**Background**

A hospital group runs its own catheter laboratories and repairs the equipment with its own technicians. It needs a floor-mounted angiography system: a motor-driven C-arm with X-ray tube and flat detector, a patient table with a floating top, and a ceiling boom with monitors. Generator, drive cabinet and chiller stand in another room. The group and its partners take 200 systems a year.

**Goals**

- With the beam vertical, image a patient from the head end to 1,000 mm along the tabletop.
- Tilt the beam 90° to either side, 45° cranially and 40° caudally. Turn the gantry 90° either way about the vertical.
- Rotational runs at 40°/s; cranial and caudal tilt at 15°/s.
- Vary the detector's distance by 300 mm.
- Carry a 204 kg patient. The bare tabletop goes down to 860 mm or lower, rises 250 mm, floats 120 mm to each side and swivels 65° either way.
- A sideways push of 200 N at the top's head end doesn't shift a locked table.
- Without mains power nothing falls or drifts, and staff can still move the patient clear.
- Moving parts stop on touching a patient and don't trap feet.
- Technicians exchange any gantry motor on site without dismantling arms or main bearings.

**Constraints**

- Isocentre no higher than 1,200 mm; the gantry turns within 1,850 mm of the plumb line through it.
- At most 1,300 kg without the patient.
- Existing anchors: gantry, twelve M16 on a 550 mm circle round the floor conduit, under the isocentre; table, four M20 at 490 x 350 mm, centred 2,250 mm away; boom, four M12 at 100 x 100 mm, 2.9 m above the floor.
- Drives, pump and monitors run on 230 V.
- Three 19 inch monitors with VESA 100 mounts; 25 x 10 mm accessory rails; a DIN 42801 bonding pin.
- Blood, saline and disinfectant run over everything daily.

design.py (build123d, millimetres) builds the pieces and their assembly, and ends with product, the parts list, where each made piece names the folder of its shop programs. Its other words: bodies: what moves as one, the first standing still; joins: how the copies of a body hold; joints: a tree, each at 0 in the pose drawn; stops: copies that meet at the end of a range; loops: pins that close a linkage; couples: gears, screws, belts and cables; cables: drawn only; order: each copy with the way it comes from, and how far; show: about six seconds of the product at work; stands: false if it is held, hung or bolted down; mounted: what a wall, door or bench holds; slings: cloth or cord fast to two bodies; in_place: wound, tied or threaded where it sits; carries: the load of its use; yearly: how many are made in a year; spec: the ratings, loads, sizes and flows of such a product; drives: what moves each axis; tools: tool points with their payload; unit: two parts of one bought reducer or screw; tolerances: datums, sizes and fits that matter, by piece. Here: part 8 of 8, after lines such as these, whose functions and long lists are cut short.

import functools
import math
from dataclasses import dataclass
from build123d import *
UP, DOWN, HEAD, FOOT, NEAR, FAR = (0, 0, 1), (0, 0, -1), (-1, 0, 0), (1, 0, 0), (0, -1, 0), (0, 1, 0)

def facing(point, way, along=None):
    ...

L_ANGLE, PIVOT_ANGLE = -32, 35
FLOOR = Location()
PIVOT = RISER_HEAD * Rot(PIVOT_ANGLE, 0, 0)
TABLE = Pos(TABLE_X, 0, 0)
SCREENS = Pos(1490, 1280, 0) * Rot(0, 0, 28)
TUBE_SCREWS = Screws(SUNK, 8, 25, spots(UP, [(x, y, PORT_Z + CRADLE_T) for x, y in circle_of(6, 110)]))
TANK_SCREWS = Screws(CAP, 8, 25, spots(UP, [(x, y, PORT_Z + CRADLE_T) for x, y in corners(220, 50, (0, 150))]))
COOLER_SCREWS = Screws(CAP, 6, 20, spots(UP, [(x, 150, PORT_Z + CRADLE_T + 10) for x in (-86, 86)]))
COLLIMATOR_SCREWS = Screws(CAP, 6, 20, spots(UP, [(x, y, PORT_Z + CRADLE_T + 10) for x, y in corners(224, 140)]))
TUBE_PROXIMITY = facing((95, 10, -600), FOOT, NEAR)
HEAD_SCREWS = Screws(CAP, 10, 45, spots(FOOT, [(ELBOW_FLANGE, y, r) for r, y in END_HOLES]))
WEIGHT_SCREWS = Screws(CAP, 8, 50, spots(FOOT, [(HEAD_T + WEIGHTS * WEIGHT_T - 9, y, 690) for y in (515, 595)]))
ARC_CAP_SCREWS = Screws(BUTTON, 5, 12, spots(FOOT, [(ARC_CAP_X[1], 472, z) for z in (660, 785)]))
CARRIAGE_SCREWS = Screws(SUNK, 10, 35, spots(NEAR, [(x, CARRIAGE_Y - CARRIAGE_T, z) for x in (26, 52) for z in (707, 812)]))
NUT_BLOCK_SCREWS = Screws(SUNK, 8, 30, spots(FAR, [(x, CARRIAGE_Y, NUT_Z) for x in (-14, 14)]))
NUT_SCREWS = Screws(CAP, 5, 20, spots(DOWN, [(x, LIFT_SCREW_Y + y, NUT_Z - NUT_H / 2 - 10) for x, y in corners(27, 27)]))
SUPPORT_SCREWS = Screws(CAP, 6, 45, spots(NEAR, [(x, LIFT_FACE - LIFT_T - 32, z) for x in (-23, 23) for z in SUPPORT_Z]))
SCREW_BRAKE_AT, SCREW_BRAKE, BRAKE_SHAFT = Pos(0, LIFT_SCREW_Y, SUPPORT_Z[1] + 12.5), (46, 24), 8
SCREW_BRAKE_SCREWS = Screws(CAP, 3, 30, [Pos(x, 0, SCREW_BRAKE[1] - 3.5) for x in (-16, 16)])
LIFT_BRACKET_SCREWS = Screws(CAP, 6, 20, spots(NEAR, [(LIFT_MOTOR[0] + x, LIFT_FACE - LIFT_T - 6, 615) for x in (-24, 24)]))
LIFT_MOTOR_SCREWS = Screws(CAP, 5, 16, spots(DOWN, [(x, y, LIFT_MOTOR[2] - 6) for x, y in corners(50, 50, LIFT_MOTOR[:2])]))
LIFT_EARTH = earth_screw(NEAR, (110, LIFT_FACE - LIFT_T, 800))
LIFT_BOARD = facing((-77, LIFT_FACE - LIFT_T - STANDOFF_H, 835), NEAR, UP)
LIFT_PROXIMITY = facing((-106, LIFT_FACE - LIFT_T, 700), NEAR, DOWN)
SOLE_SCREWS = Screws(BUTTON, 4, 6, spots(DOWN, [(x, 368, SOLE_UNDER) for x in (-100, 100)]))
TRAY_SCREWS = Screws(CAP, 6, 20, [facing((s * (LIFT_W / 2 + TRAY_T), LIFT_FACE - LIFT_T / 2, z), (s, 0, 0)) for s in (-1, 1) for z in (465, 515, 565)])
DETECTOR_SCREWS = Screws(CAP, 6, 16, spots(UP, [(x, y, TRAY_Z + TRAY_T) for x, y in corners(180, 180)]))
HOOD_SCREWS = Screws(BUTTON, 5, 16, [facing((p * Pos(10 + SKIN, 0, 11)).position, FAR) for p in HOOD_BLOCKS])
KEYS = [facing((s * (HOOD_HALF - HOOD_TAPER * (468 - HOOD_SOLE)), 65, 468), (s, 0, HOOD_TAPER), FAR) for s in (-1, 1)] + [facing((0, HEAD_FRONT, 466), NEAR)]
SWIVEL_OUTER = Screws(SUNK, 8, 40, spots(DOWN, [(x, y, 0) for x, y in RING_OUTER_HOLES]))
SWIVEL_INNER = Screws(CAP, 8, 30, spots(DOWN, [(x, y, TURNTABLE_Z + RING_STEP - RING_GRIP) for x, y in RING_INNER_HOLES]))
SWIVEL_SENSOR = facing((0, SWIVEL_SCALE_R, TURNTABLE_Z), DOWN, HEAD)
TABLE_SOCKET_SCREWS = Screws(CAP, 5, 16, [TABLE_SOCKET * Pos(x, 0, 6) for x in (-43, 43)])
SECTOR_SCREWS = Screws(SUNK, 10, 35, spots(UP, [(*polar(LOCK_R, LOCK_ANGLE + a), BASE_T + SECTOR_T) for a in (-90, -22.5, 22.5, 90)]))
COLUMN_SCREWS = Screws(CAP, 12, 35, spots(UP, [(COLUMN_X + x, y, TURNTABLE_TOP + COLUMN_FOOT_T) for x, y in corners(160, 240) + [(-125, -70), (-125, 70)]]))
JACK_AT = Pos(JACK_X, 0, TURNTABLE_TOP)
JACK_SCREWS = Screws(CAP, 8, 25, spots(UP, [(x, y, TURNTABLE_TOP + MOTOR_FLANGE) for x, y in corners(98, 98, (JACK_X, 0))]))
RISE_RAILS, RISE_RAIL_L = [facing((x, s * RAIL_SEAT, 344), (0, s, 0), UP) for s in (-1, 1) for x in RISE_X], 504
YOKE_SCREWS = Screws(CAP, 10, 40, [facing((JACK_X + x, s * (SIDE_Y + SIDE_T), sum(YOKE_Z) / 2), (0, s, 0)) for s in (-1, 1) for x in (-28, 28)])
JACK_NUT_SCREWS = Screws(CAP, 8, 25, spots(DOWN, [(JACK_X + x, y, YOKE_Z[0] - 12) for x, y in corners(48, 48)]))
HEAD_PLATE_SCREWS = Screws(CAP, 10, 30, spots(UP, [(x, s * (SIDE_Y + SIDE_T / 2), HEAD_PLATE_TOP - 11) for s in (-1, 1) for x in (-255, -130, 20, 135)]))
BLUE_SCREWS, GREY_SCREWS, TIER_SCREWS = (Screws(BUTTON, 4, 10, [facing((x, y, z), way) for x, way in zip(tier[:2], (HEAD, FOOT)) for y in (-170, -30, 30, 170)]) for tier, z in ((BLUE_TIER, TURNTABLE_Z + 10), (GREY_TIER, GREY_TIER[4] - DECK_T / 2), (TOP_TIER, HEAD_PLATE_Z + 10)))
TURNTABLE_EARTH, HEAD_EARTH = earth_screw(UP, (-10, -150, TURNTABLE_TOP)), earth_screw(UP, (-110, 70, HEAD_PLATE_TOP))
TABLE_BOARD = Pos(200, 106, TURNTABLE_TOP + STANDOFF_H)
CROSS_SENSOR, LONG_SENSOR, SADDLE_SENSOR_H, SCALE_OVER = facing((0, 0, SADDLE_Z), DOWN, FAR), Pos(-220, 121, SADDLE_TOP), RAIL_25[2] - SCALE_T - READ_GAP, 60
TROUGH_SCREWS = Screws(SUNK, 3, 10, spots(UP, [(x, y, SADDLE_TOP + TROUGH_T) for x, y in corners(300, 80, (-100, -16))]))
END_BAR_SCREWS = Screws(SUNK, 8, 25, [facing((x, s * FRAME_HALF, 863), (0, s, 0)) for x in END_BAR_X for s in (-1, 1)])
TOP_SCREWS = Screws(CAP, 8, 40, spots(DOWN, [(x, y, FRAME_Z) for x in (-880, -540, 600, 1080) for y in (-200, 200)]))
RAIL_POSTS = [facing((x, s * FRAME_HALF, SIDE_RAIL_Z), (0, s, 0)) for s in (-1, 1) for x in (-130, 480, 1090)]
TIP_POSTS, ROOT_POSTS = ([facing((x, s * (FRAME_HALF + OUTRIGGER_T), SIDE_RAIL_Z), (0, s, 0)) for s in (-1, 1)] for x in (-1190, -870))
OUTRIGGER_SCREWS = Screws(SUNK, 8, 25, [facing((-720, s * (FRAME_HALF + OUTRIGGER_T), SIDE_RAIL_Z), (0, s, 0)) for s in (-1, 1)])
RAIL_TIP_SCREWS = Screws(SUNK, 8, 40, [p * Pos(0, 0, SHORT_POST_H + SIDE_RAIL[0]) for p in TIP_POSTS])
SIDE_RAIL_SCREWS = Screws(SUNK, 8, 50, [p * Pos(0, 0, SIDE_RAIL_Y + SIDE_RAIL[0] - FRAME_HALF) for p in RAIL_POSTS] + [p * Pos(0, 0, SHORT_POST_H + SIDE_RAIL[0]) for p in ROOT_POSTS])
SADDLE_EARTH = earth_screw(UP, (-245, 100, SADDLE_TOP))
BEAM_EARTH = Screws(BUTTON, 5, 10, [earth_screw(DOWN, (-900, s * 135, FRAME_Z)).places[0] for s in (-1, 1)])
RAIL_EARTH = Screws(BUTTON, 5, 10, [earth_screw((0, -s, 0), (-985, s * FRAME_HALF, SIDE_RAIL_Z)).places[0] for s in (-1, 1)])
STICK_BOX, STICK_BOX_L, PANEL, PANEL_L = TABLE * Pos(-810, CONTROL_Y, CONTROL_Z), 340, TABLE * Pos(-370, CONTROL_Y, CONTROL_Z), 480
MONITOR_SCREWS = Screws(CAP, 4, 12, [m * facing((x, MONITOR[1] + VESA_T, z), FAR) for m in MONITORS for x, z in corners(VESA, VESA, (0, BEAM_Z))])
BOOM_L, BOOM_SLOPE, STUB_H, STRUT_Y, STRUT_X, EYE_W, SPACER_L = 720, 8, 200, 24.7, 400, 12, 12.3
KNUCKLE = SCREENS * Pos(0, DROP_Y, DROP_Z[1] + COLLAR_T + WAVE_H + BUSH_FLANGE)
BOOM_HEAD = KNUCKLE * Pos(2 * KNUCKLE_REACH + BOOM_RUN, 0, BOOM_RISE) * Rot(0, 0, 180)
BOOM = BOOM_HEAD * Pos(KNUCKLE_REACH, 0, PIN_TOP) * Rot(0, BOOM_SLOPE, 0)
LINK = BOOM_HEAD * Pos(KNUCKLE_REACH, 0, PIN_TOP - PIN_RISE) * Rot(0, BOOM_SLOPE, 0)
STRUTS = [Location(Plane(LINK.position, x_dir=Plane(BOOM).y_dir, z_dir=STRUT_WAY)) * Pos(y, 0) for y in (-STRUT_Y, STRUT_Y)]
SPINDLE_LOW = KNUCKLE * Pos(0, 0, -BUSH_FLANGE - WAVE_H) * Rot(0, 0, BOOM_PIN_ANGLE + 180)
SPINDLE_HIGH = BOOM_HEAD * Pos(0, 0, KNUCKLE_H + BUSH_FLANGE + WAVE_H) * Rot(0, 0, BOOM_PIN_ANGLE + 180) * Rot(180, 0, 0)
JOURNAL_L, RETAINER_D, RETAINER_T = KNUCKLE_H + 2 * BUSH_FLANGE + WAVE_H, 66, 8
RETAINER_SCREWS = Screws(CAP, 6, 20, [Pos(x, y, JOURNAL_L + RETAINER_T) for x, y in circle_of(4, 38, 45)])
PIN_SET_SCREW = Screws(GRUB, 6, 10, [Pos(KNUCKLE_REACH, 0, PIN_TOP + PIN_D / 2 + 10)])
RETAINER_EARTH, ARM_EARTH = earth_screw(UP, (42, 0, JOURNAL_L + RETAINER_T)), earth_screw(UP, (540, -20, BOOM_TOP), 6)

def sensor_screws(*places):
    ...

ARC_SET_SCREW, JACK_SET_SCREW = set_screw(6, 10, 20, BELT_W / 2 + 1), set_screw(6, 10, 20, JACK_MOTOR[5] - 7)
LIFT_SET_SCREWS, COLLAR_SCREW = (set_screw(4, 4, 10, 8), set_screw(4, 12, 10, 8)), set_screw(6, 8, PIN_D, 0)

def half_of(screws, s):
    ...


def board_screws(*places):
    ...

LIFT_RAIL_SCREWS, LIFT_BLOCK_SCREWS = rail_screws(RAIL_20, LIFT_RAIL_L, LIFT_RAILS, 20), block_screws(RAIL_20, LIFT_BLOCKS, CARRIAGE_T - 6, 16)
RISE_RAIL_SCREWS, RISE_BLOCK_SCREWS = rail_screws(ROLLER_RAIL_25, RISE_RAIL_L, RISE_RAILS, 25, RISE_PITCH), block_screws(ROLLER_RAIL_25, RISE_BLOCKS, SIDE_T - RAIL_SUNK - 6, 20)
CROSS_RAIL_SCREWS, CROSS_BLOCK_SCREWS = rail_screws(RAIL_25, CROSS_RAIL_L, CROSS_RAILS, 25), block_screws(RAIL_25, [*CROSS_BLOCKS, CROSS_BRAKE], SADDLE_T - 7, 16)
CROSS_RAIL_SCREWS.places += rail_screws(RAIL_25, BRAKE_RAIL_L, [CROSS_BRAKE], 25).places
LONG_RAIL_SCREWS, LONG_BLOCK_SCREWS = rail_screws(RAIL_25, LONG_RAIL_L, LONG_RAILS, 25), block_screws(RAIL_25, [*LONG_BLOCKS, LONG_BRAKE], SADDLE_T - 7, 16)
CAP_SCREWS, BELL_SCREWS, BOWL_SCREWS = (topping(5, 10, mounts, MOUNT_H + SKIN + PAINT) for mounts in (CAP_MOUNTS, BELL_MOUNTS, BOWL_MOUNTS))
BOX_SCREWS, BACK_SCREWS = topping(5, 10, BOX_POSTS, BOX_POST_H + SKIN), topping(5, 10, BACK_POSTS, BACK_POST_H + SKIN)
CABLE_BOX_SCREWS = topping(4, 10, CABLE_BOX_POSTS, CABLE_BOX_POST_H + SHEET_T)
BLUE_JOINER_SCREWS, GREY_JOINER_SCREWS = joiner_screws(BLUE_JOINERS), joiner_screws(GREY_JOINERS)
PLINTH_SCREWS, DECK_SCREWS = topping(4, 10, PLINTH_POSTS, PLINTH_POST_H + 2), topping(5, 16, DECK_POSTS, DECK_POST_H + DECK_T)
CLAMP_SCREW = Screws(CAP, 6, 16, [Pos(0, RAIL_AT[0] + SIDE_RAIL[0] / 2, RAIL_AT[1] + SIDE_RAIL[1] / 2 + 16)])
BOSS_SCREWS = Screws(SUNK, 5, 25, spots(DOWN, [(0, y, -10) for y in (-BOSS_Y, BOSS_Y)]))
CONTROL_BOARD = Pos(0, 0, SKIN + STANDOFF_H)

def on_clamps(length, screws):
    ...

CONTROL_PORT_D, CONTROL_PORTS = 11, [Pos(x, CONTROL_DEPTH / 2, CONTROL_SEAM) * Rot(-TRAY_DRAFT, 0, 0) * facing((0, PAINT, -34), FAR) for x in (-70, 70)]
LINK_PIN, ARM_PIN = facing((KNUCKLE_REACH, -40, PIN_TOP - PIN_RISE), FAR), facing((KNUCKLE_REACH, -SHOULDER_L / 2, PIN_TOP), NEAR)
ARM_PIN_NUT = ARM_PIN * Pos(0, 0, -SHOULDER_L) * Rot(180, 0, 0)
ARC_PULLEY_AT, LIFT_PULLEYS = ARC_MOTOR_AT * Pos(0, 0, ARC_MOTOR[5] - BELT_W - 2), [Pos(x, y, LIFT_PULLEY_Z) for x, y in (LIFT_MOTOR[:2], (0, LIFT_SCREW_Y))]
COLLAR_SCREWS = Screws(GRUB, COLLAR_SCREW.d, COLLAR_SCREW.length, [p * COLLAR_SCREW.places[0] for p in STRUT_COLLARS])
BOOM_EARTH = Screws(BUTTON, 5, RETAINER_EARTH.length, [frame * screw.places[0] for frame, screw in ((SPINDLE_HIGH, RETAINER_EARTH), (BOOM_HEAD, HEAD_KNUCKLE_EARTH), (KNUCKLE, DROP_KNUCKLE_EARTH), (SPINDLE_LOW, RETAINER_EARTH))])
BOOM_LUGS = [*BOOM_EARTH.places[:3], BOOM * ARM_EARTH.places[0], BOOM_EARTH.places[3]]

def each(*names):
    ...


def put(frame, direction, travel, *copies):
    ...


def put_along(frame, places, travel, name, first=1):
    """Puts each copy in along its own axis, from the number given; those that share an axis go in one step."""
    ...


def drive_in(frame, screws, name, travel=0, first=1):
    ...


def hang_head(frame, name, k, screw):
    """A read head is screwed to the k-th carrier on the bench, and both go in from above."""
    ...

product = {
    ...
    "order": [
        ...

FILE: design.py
        *drive_in(PIVOT, TUBE_SCREWS, "X-ray tube screw"),
        *drive_in(PIVOT, TANK_SCREWS, "Tank screw"),
        put(PIVOT, FOOT, 30, "Tank power plug-1"),
        put(PIVOT, HEAD, 30, "Tank control plug-1"),
        put(PIVOT, UP, 200, "Heat exchanger-1"),
        *drive_in(PIVOT, COOLER_SCREWS, "Heat exchanger screw"),
        put(PIVOT, UP, 60, "Collimator-1"),
        *drive_in(PIVOT, COLLIMATOR_SCREWS, "Collimator screw"),
        put(PIVOT, FOOT, 30, "Proximity unit-1"),
        *drive_in(PIVOT, sensor_screws(TUBE_PROXIMITY), "Sensor screw", first=7),
        put(PIVOT, UP, 30, *each("Tube bell mount")),
        put(PIVOT, DOWN, 30, *each("Tube bowl mount")),
        put(PIVOT, UP, 370, "Tube bell cover-1"),
        *drive_in(PIVOT, BELL_SCREWS, "Tube bell screw"),
        put(PIVOT, UP, 30, "Tube contact band-1"),
        put(PIVOT, UP, 40, "Collimator cap-1"),
        put(PIVOT, UP, 30, *each("Collimator cap plug")),
        put(PIVOT, DOWN, 160, "Tube bowl cover-1"),
        *drive_in(PIVOT, BOWL_SCREWS, "Tube bowl screw"),
        put(PIVOT, FOOT, 60, "Arc head-1"),
        *drive_in(PIVOT, HEAD_SCREWS, "Arc head screw"),
        put(PIVOT, FOOT, 60, "Trim weight-1"),
        put(PIVOT, FOOT, 60, "Trim weight-2"),
        put(PIVOT, FOOT, 60, "End weight-1"),
        *drive_in(PIVOT, WEIGHT_SCREWS, "Trim weight screw"),
        put(PIVOT, FOOT, 260, "Arc cap-1"),
        *drive_in(PIVOT, ARC_CAP_SCREWS, "Arc cap screw"),
        put(PIVOT, DOWN, 60, "Arc bumper-1"),

        {"group": "lift", "steps": [
            put(PIVOT, NEAR, 50, "Lift plate-1"),
            put(PIVOT, FAR, 60, *each("Lift rail")),
            *drive_in(PIVOT, LIFT_RAIL_SCREWS, "Lift rail screw"),
            put(PIVOT, UP, 420, *each("Lift rail block")),
            put(PIVOT, NEAR, 60, *each("Lift limit switch")),
            put(PIVOT * LIFT_EARTH.places[0], UP, 20, "Earth lug-4"),
            *drive_in(PIVOT, LIFT_EARTH, "Earth screw", first=4),
            {"group": "lift screw", "steps": [
                put(PIVOT, UP, 50, "Lift ball screw-1", "Lift ball nut-1", "Lift screw support-1"),
                put(PIVOT, UP, 340, "Nut block-1"),
                *drive_in(PIVOT, NUT_SCREWS, "Lift nut screw"),
                put(PIVOT, UP, 50, "Lift screw end support-1"),
                put(PIVOT, UP, 40, "Lift screw brake-1", "Lift screw brake hub-1"),
                *drive_in(PIVOT * SCREW_BRAKE_AT, SCREW_BRAKE_SCREWS, "Lift brake screw"),
                put(PIVOT, DOWN, 40, "Lift screw pulley-1"),
                *drive_in(PIVOT * LIFT_PULLEYS[1], LIFT_SET_SCREWS[1], "Lift screw set screw", 40),
            ]},
            put(PIVOT, NEAR, 120, "@lift screw"),
            *drive_in(PIVOT, SUPPORT_SCREWS, "Lift support screw"),
            put(PIVOT, NEAR, 60, "Lift motor bracket-1"),
            *drive_in(PIVOT, LIFT_BRACKET_SCREWS, "Lift bracket screw"),
            {"group": "lift motor", "steps": [
                put(PIVOT, UP, 80, "Lift motor-1", "Lift motor rotor-1"),
                put(PIVOT, DOWN, 40, "Lift motor pulley-1"),
                *drive_in(PIVOT * LIFT_PULLEYS[0], LIFT_SET_SCREWS[0], "Lift motor set screw", 10),
            ]},
            put(PIVOT, UP, 100, "@lift motor"),
            *drive_in(PIVOT, LIFT_MOTOR_SCREWS, "Lift motor screw"),
            {"put": ["Lift belt-1"], "in_place": "wound"},
            put(PIVOT, NEAR, 30, *each("Board post")[:4]),
            put(PIVOT, NEAR, 30, "Lift board-1"),
            *drive_in(PIVOT, board_screws(LIFT_BOARD), "Board screw", first=5),
            put(PIVOT, NEAR, 30, "Proximity unit-2"),
            *drive_in(PIVOT, sensor_screws(LIFT_PROXIMITY), "Sensor screw", first=9),
            put(PIVOT, FAR, 60, "Lift carriage plate-1"),
            *drive_in(PIVOT, LIFT_BLOCK_SCREWS, "Lift block screw"),
            *drive_in(PIVOT, NUT_BLOCK_SCREWS, "Nut block screw"),
            put(PIVOT, FAR, 40, *each("Hood back post")),
            put(PIVOT, FAR, 40, "Hood back-1"),
            *drive_in(PIVOT, BACK_SCREWS, "Hood back screw"),
            put(PIVOT, FAR, 40, "Hood bumper-1"),
            put(PIVOT, FAR, 40, "Lower bellows-1", "Upper bellows-1"),
        ]},
        put(PIVOT, NEAR, 100, "@lift"),
        *drive_in(PIVOT, CARRIAGE_SCREWS, "Lift carriage screw", 150),
        {"group": "detector", "steps": [
            put(PIVOT, UP, 50, "Flat detector-1"),
            put(PIVOT, UP, 100, "Detector skirt-1"),
            put(PIVOT, UP, 30, "Skirt gasket-1"),
            put(PIVOT, UP, 50, "Hood sole-1"),
            put(PIVOT, UP, 50, "Detector tray-1"),
            *drive_in(PIVOT, DETECTOR_SCREWS, "Detector screw"),
            *drive_in(PIVOT, SOLE_SCREWS, "Hood sole screw"),
            put(PIVOT, DOWN, 30, "Detector side edge-1"),
            put(PIVOT, DOWN, 30, "Detector contact strip-1"),
            put(PIVOT, DOWN, 40, "Detector rim-1"),
            put(PIVOT, DOWN, 30, *each("Cable box post")),
            put(PIVOT, DOWN, 100, "Cable box-1"),
            *drive_in(PIVOT, CABLE_BOX_SCREWS, "Cable box screw"),
        ]},
        put(PIVOT, DOWN, 200, "@detector"),
        *drive_in(PIVOT, TRAY_SCREWS, "Detector tray screw"),
        {"group": "hood", "steps": [
            put(PIVOT, FAR, 50, "Lift hood-1"),
            put(PIVOT, FAR, 60, *each("Hood block")),
            put(PIVOT, DOWN, 40, "Hood rim-1"),
            *put_along(PIVOT, KEYS, 20, "Detector key"),
        ]},
        put(PIVOT, NEAR, 650, "@hood"),
        *drive_in(PIVOT, HOOD_SCREWS, "Hood screw"),
        {"group": "table foot", "steps": [
            put(TABLE, UP, 50, "Turntable-1"),
            put(TABLE, DOWN, 40, "Swivel stop pin-1"),
            put(TABLE, DOWN, 60, "Swivel bearing outer-1", "Swivel bearing inner-1"),
            *drive_in(TABLE, SWIVEL_INNER, "Turntable screw"),
            {"group": "table base", "steps": [
                put(TABLE, UP, 50, "Table base-1"),
                put(TABLE, UP, 20, "Swivel scale-1"),
                put(TABLE, UP, 50, "Index sector-1"),
                put(TABLE, UP, 30, *each("Index bush")),
                *drive_in(TABLE, SECTOR_SCREWS, "Index sector screw"),
                put(TABLE, UP, 30, *each("Plinth post")),
                put(TABLE, UP, 80, "Plinth-1"),
                *drive_in(TABLE, PLINTH_SCREWS, "Plinth screw"),
            ]},
            put(TABLE, DOWN, 80, "@table base"),
            *drive_in(TABLE, SWIVEL_OUTER, "Swivel bearing screw"),
        ]},
        put(TABLE, UP, 100, "@table foot"),
        put(TABLE, UP, 80, "Swivel lock-1", "Swivel lock bolt-1"),
        put(TABLE, UP, 30, "Turntable grommet-1"),
        put(TABLE, UP, 30, "Table socket-1"),
        *drive_in(TABLE, TABLE_SOCKET_SCREWS, "Table socket screw", 60),
        put(TABLE * TURNTABLE_EARTH.places[0], UP, 20, "Earth lug-5"),
        *drive_in(TABLE, TURNTABLE_EARTH, "Earth screw", first=5),
        put(TABLE, UP, 60, "Table gearmotor-1", "Table gearmotor hub-1"),
        *drive_in(TABLE, JACK_SCREWS, "Table gearmotor screw"),
        *hang_head(TABLE * SWIVEL_SENSOR, "Swivel", 2, 11),
        {"group": "column", "steps": [
            put(TABLE, UP, 50, "Column foot-1"),
            put(TABLE, UP, 50, "Column-1"),
            put(TABLE, FOOT, 30, "Column grommet-1"),
            *put_along(TABLE, RISE_RAILS, 60, "Column rail"),
            *drive_in(TABLE, RISE_RAIL_SCREWS, "Column rail screw"),
            put(TABLE, UP, 420, *each("Column rail block")),
        ]},
        put(TABLE, UP, 100, "@column"),
        *drive_in(TABLE, COLUMN_SCREWS, "Column screw"),
        put(TABLE, UP, 30, *each("Board post")[4:8]),
        put(TABLE, UP, 30, "Table board-1"),
        *drive_in(TABLE, board_screws(TABLE_BOARD), "Board screw", first=9),
        put(TABLE, UP, 100, "Table prop-1"),
        put(TABLE, UP, 490, "Table prop nut-1"),
        put(TABLE, UP, 100, "Table ball screw-1", "Table ball nut-1"),
        *drive_in(TABLE * JACK_AT, JACK_SET_SCREW, "Table screw set screw", 20),
        put(TABLE, UP, 250, "Yoke-1"),
        *drive_in(TABLE, JACK_NUT_SCREWS, "Table nut screw"),
        put(TABLE, NEAR, 100, "Side plate near-1"),
        put(TABLE, FAR, 30, "Yoke shim-1"),
        put(TABLE, FAR, 100, "Side plate far-1"),
        *drive_in(TABLE, RISE_BLOCK_SCREWS, "Column block screw"),
        *drive_in(TABLE, YOKE_SCREWS, "Yoke screw"),
        {"group": "table head", "steps": [
            put(TABLE, UP, 50, "Head plate-1"),
            put(TABLE, DOWN, 30, *each("Deck post")),
            {"group": "cover deck", "steps": [
                put(TABLE, UP, 40, "Cover deck-1"),
                put(TABLE, UP, 20, "Deck kerb-1"),
            ]},
            put(TABLE, DOWN, 40, "@cover deck"),
            *drive_in(TABLE, DECK_SCREWS, "Cover deck screw"),
        ]},
        put(TABLE, UP, 480, "@table head"),
        *drive_in(TABLE, HEAD_PLATE_SCREWS, "Head plate screw"),
        put(TABLE, UP, 30, "Head plate gland-1"),
        put(TABLE * HEAD_EARTH.places[0], UP, 20, "Earth lug-6"),
        *drive_in(TABLE, HEAD_EARTH, "Earth screw", first=6),
        put(TABLE, UP, 60, *each("Cross rail")),
        put(TABLE, UP, 60, "Cross brake rail-1"),
        *drive_in(TABLE, CROSS_RAIL_SCREWS, "Cross rail screw"),
        put(TABLE, FAR, 400, *each("Cross rail block")),
        put(TABLE, FAR, 400, "Cross brake-1"),
        put(TABLE, UP, 40, *each("Cross buffer")),
        put(TABLE, UP, 20, "Cross scale-1"),
        put(TABLE, UP, 60, "Pedestal lip-1"),
        {"group": "saddle", "steps": [
            put(TABLE, UP, 50, "Saddle-1"),
            put(TABLE, DOWN, 40, "Cross stop pin-1"),
            put(TABLE, UP, 40, *each("Long stop pin")),
            put(TABLE, DOWN, 40, "Saddle encoder head-1"),
            put(TABLE, UP, 40, "Saddle encoder head-2"),
            *drive_in(TABLE, sensor_screws(CROSS_SENSOR, LONG_SENSOR), "Sensor screw", 50, first=13),
            put(TABLE, UP, 30, "Saddle grommet-1"),
            put(TABLE, UP, 20, "Earth lug-7"),
            *drive_in(TABLE, SADDLE_EARTH, "Earth screw", first=7),
            put(TABLE, UP, 60, *each("Long rail block", "Long brake")),
            *drive_in(TABLE, LONG_BLOCK_SCREWS, "Long block screw"),
        ]},
        put(TABLE, UP, 100, "@saddle"),
        *drive_in(TABLE, CROSS_BLOCK_SCREWS, "Cross block screw"),
        put(TABLE, UP, 50, "Chain trough-1"),
        *drive_in(TABLE, TROUGH_SCREWS, "Chain trough screw"),
        {"group": "top frame", "steps": [
            put(TABLE, NEAR, 50, "Frame beam near-1"),
            put(TABLE, FAR, 50, "Frame end bar-1"),
            put(TABLE, FAR, 50, "Frame beam far-1"),
            put(TABLE, DOWN, 80, *each("Long rail")),
            *drive_in(TABLE, LONG_RAIL_SCREWS, "Long rail screw"),
            put(TABLE, UP, 60, "Tabletop-1"),
            *drive_in(TABLE, TOP_SCREWS, "Tabletop screw"),
            put(TABLE, DOWN, 60, "Long scale-1"),
            put(TABLE, DOWN, 40, "Chain post-1"),
        ]},
        put(TABLE, FOOT, 2900, "@top frame"),
        put(TABLE, DOWN, 80, "Frame head bar-1"),
        *drive_in(TABLE, END_BAR_SCREWS, "End bar screw"),
        put(TABLE, DOWN, 60, *each("Long buffer")),
        put(TABLE, NEAR, 40, "Rail outrigger-1"),
        put(TABLE, FAR, 40, "Rail outrigger-2"),
        *drive_in(TABLE, OUTRIGGER_SCREWS, "Outrigger screw"),
        put(TABLE, DOWN, 20, *each("Earth lug")[7:9]),
        *drive_in(TABLE, BEAM_EARTH, "Earth screw", first=8),
        *put_along(TABLE, RAIL_EARTH.places, 20, "Earth lug", first=10),
        *drive_in(TABLE, RAIL_EARTH, "Earth screw", first=10),
        *put_along(TABLE, TIP_POSTS + ROOT_POSTS, 40, "Short rail post"),
        *put_along(TABLE, RAIL_POSTS, 40, "Side rail post"),
        put(TABLE, NEAR, 40, "Side rail-1"),
        put(TABLE, FAR, 40, "Side rail-2"),
        *drive_in(TABLE, SIDE_RAIL_SCREWS, "Side rail screw"),
        *drive_in(TABLE, RAIL_TIP_SCREWS, "Rail tip screw"),
        put(TABLE, UP, 60, "Mattress-1"),
        {"group": "blue cover", "steps": [
            put(TABLE, NEAR, 50, "Blue cover near-1"),
            put(TABLE, FAR, 60, *each("Blue cover joiner")),
            *drive_in(TABLE, half_of(BLUE_JOINER_SCREWS, -1), "Blue seam screw"),
        ]},
        put(TABLE, NEAR, 320, "@blue cover"),
        {"group": "far cover", "steps": [
            put(TABLE, FAR, 50, "Blue cover far-1"),
            put(TABLE, FAR, 40, "Lock release knob-1", "Footswitch socket-1", "Bonding stud-1"),
            put(TABLE, NEAR, 40, *each("Far cover nut")),
        ]},
        put(TABLE, FAR, 320, "@far cover"),
        *drive_in(TABLE, half_of(BLUE_JOINER_SCREWS, 1), "Blue seam screw", first=3),
        *drive_in(TABLE, BLUE_SCREWS, "Blue cover screw"),
        {"group": "grey cover", "steps": [
            put(TABLE, NEAR, 50, "Grey cover near-1"),
            put(TABLE, FAR, 60, *each("Grey cover joiner")),
            *drive_in(TABLE, half_of(GREY_JOINER_SCREWS, -1), "Grey seam screw"),
        ]},
        put(TABLE, NEAR, 320, "@grey cover"),
        put(TABLE, FAR, 320, "Grey cover far-1"),
        *drive_in(TABLE, half_of(GREY_JOINER_SCREWS, 1), "Grey seam screw", first=3),
        *drive_in(TABLE, GREY_SCREWS, "Grey cover screw"),
        put(TABLE, NEAR, 320, "Top cover near-1"),
        put(TABLE, FAR, 320, "Top cover far-1"),
        *drive_in(TABLE, TIER_SCREWS, "Top cover screw"),
        put(TABLE, UP, 50, "Footswitch-1"),
        {"group": "panel", "steps": [
            put(PANEL, UP, 100, "Panel tray-1"),
            put(PANEL, NEAR, 20, *each("Tray stud")[:2]),
            *put_along(PANEL, CONTROL_PORTS[:1], 20, "Panel grommet"),
            put(PANEL, UP, 80, *each("Control board post")[:4]),
            put(PANEL, DOWN, 20, *each("Control board nut")[:4]),
            put(PANEL, UP, 80, "Panel board-1"),
            *drive_in(PANEL, board_screws(CONTROL_BOARD), "Board screw", first=13),
            put(PANEL, UP, 30, "Panel gasket-1"),
            {"group": "panel lid", "steps": [
                put(PANEL, UP, 50, "Panel lid-1"),
                put(PANEL, DOWN, 60, *each("Panel boss")),
                put(PANEL, UP, 50, *each("Collimator stick")),
                put(PANEL, UP, 50, "Emergency stop button-1"),
                put(PANEL, DOWN, 50, *each("Panel nut")),
                put(PANEL, UP, 30, "Panel keypad-1"),
            ]},
            put(PANEL, UP, 80, "@panel lid"),
            put(PANEL, DOWN, 50, *each("Panel clamp")),
            *drive_in(PANEL, on_clamps(PANEL_L, BOSS_SCREWS), "Control lid screw"),
        ]},
        put(PANEL, HEAD, 1100, "@panel"),
        *drive_in(PANEL, on_clamps(PANEL_L, CLAMP_SCREW), "Control clamp screw"),
        {"group": "stick box", "steps": [
            put(STICK_BOX, UP, 100, "Stick box tray-1"),
            put(STICK_BOX, NEAR, 20, *each("Tray stud")[2:4]),
            *put_along(STICK_BOX, CONTROL_PORTS, 20, "Stick box grommet"),
            put(STICK_BOX, UP, 80, *each("Control board post")[4:8]),
            put(STICK_BOX, DOWN, 20, *each("Control board nut")[4:8]),
            put(STICK_BOX, UP, 80, "Stick box board-1"),
            *drive_in(STICK_BOX, board_screws(CONTROL_BOARD), "Board screw", first=17),
            put(STICK_BOX, UP, 30, "Stick box gasket-1"),
            {"group": "stick lid", "steps": [
                put(STICK_BOX, UP, 50, "Stick box lid-1"),
                put(STICK_BOX, DOWN, 60, *each("Stick box boss")),
                put(STICK_BOX, UP, 50, *each("Joystick")),
                put(STICK_BOX, UP, 50, "Pan grip-1"),
                put(STICK_BOX, DOWN, 50, *each("Joystick nut")),
                {"group": "guards", "steps": [
                    put(STICK_BOX, UP, 150, *each("Guard hoop")),
                    put(STICK_BOX, UP, 120, "Front guard-1"),
                    put(STICK_BOX, DOWN, 30, *each("Guard top nut")),
                ]},
                put(STICK_BOX, UP, 150, "@guards"),
                put(STICK_BOX, DOWN, 30, *each("Guard nut")),
            ]},
            put(STICK_BOX, UP, 80, "@stick lid"),
            put(STICK_BOX, DOWN, 50, *each("Stick box clamp")),
            *drive_in(STICK_BOX, on_clamps(STICK_BOX_L, BOSS_SCREWS), "Control lid screw", first=5),
        ]},
        put(STICK_BOX, HEAD, 600, "@stick box"),
        *drive_in(STICK_BOX, on_clamps(STICK_BOX_L, CLAMP_SCREW), "Control clamp screw", first=3),
        {"group": "ceiling stub", "steps": [
            put(SPINDLE_HIGH, DOWN, 50, "Ceiling flange-1"),
            put(SPINDLE_HIGH, UP, 50, "Ceiling stub-1"),
            put(SPINDLE_HIGH, UP, 60, "Stub spindle-1"),
        ]},
        put(SPINDLE_HIGH, UP, 50, "@ceiling stub"),
        put(SPINDLE_HIGH, UP, 150, "Boom wave washer-1"),
        {"group": "boom head", "steps": [
            put(BOOM_HEAD, UP, 50, "Boom head-1"),
            put(BOOM_HEAD, DOWN, 50, "Boom head bush-1"),
            put(BOOM_HEAD, UP, 50, "Boom head bush-2"),
            put(BOOM_HEAD, DOWN, 30, "Boom stop pin-1"),
        ]},
        put(BOOM_HEAD, DOWN, 160, "@boom head"),
        put(SPINDLE_HIGH, UP, 30, "Stub retainer-1"),
        *drive_in(SPINDLE_HIGH, RETAINER_SCREWS, "Retainer screw"),
        put(SPINDLE_HIGH * Pos(0, 0, JOURNAL_L + RETAINER_T), UP, 30, "Stub grommet-1"),
        put(LINK, DOWN, 100, "Boom link-1"),
        put(STRUTS[0], UP, 100, "Gas spring near-1", "Gas spring rod near-1"),
        put(STRUTS[1], UP, 100, "Gas spring far-1", "Gas spring rod far-1"),
        put(BOOM_HEAD, DOWN, 100, *each("Link spacer")),
        put(BOOM_HEAD * LINK_PIN, UP, 100, "Boom head link pin-1"),
        {"group": "knuckle", "steps": [
            put(KNUCKLE, UP, 50, "Drop knuckle-1"),
            put(KNUCKLE, DOWN, 50, "Knuckle bush-1"),
            put(KNUCKLE, UP, 50, "Knuckle bush-2"),
            put(KNUCKLE, UP, 30, "Monitor stop pin-1"),
        ]},
        put(KNUCKLE, HEAD, 100, "@knuckle"),
        put(KNUCKLE, DOWN, 100, *each("Knuckle spacer")),
        put(KNUCKLE, DOWN, 100, *each("Knuckle outer spacer")),
        put(KNUCKLE * LINK_PIN, UP, 100, "Knuckle link pin-1"),
        {"group": "boom arm", "steps": [
            put(BOOM, NEAR, 50, "Boom arm near-1"),
            put(BOOM, FAR, 50, "Boom arm far-1"),
            put(BOOM, UP, 30, "Boom arm grommet-1"),
            put(BOOM, NEAR, 20, *each("Eye bush")[:2]),
            put(BOOM, FAR, 20, *each("Eye bush")[2:]),
        ]},
        put(BOOM, UP, 180, "@boom arm"),
        put(BOOM_HEAD * ARM_PIN, UP, 130, "Boom head pin-1"),
        put(KNUCKLE * ARM_PIN, UP, 130, "Knuckle pin-1"),
        put(BOOM_HEAD * ARM_PIN_NUT, UP, 30, "Boom pin nut-1"),
        put(KNUCKLE * ARM_PIN_NUT, UP, 30, "Boom pin nut-2"),
        *drive_in(BOOM_HEAD, PIN_SET_SCREW, "Boom pin set screw", 60),
        *drive_in(KNUCKLE, PIN_SET_SCREW, "Boom pin set screw", 60, first=2),
        put(BOOM, DOWN, 140, *each("Gas spring collar")),
        put(BOOM * facing((STRUT_X, -50, 0), FAR), UP, 120, "Gas spring pin-1", "Boom lift stop pin-1"),
        *drive_in(BOOM, COLLAR_SCREWS, "Gas spring collar screw", 120),
        {"group": "monitor frame", "steps": [
            put(SCREENS, UP, 50, "Monitor beam-1"),
            put(SCREENS, NEAR, 40, *each("Monitor plate")),
            put(SCREENS, FAR, 60, "Monitor handle-1"),
            put(SCREENS, FAR, 60, "Monitor stem-1"),
            put(SCREENS, UP, 100, "Drop tube-1"),
            put(SPINDLE_LOW, UP, 60, "Drop spindle-1"),
            put(SCREENS, UP, 30, *each("Handle plug")),
            put(SCREENS, DOWN, 30, "Stem plug-1"),
            put(SPINDLE_LOW, UP, 150, "Boom wave washer-2"),
        ]},
        put(SCREENS, DOWN, 160, "@monitor frame"),
        put(SPINDLE_LOW, UP, 30, "Drop retainer-1"),
        *drive_in(SPINDLE_LOW, RETAINER_SCREWS, "Retainer screw", first=5),
        put(SPINDLE_LOW * Pos(0, 0, JOURNAL_L + RETAINER_T), UP, 30, "Drop grommet-1"),
        *put_along(FLOOR, BOOM_LUGS, 20, "Boom earth lug"),
        *drive_in(FLOOR, BOOM_EARTH, "Boom earth screw"),
        *drive_in(BOOM, ARM_EARTH, "Boom arm earth screw"),
        put(SCREENS, NEAR, 60, *each("Monitor", "Monitor screen")),
        *drive_in(SCREENS, MONITOR_SCREWS, "Monitor screw"),
    ],
    "show": [
        {"move": {"pivot": -PIVOT_ANGLE, "l-arm": -L_ANGLE, "detector lift": 100}, "seconds": 1.2},
        {"move": {"table lift": 50, "top lengthwise": -250, "top crosswise": -40, "boom swivel": 15, "monitor swivel": -15}, "seconds": 0.8},
        {"move": {"arc": -28, "detector lift": -80}, "seconds": 1},
        {"move": {"arc": 0, "pivot": -PIVOT_ANGLE - 60, "detector lift": 100}, "seconds": 1.4},
        {"move": {"arc": 22, "pivot": 0}, "seconds": 1.2},
        {"move": {"arc": 0, "l-arm": 0, "detector lift": 0, "table lift": 0, "top lengthwise": 0, "top crosswise": 0, "boom swivel": 0, "monitor swivel": 0}, "seconds": 1},
    ],
    "carries": [{"on": ["Tabletop-1"], "newtons": 2000}],
    "tolerances": {"together": [["Collar cheek", "Offset arm"]]},
    "stands": False,
    "mounted": ["Floor plate-1", "Table base-1", "Ceiling flange-1"],
    # Volts: those of the drives, the pump and the monitors; the cabinet, which is left out, takes 400 V three-phase and feeds the generator's own rails
    "spec": {"grams": 1182000, "volts": 230, "mates": [["Monitor plate-1", "VESA 100"]]},
}
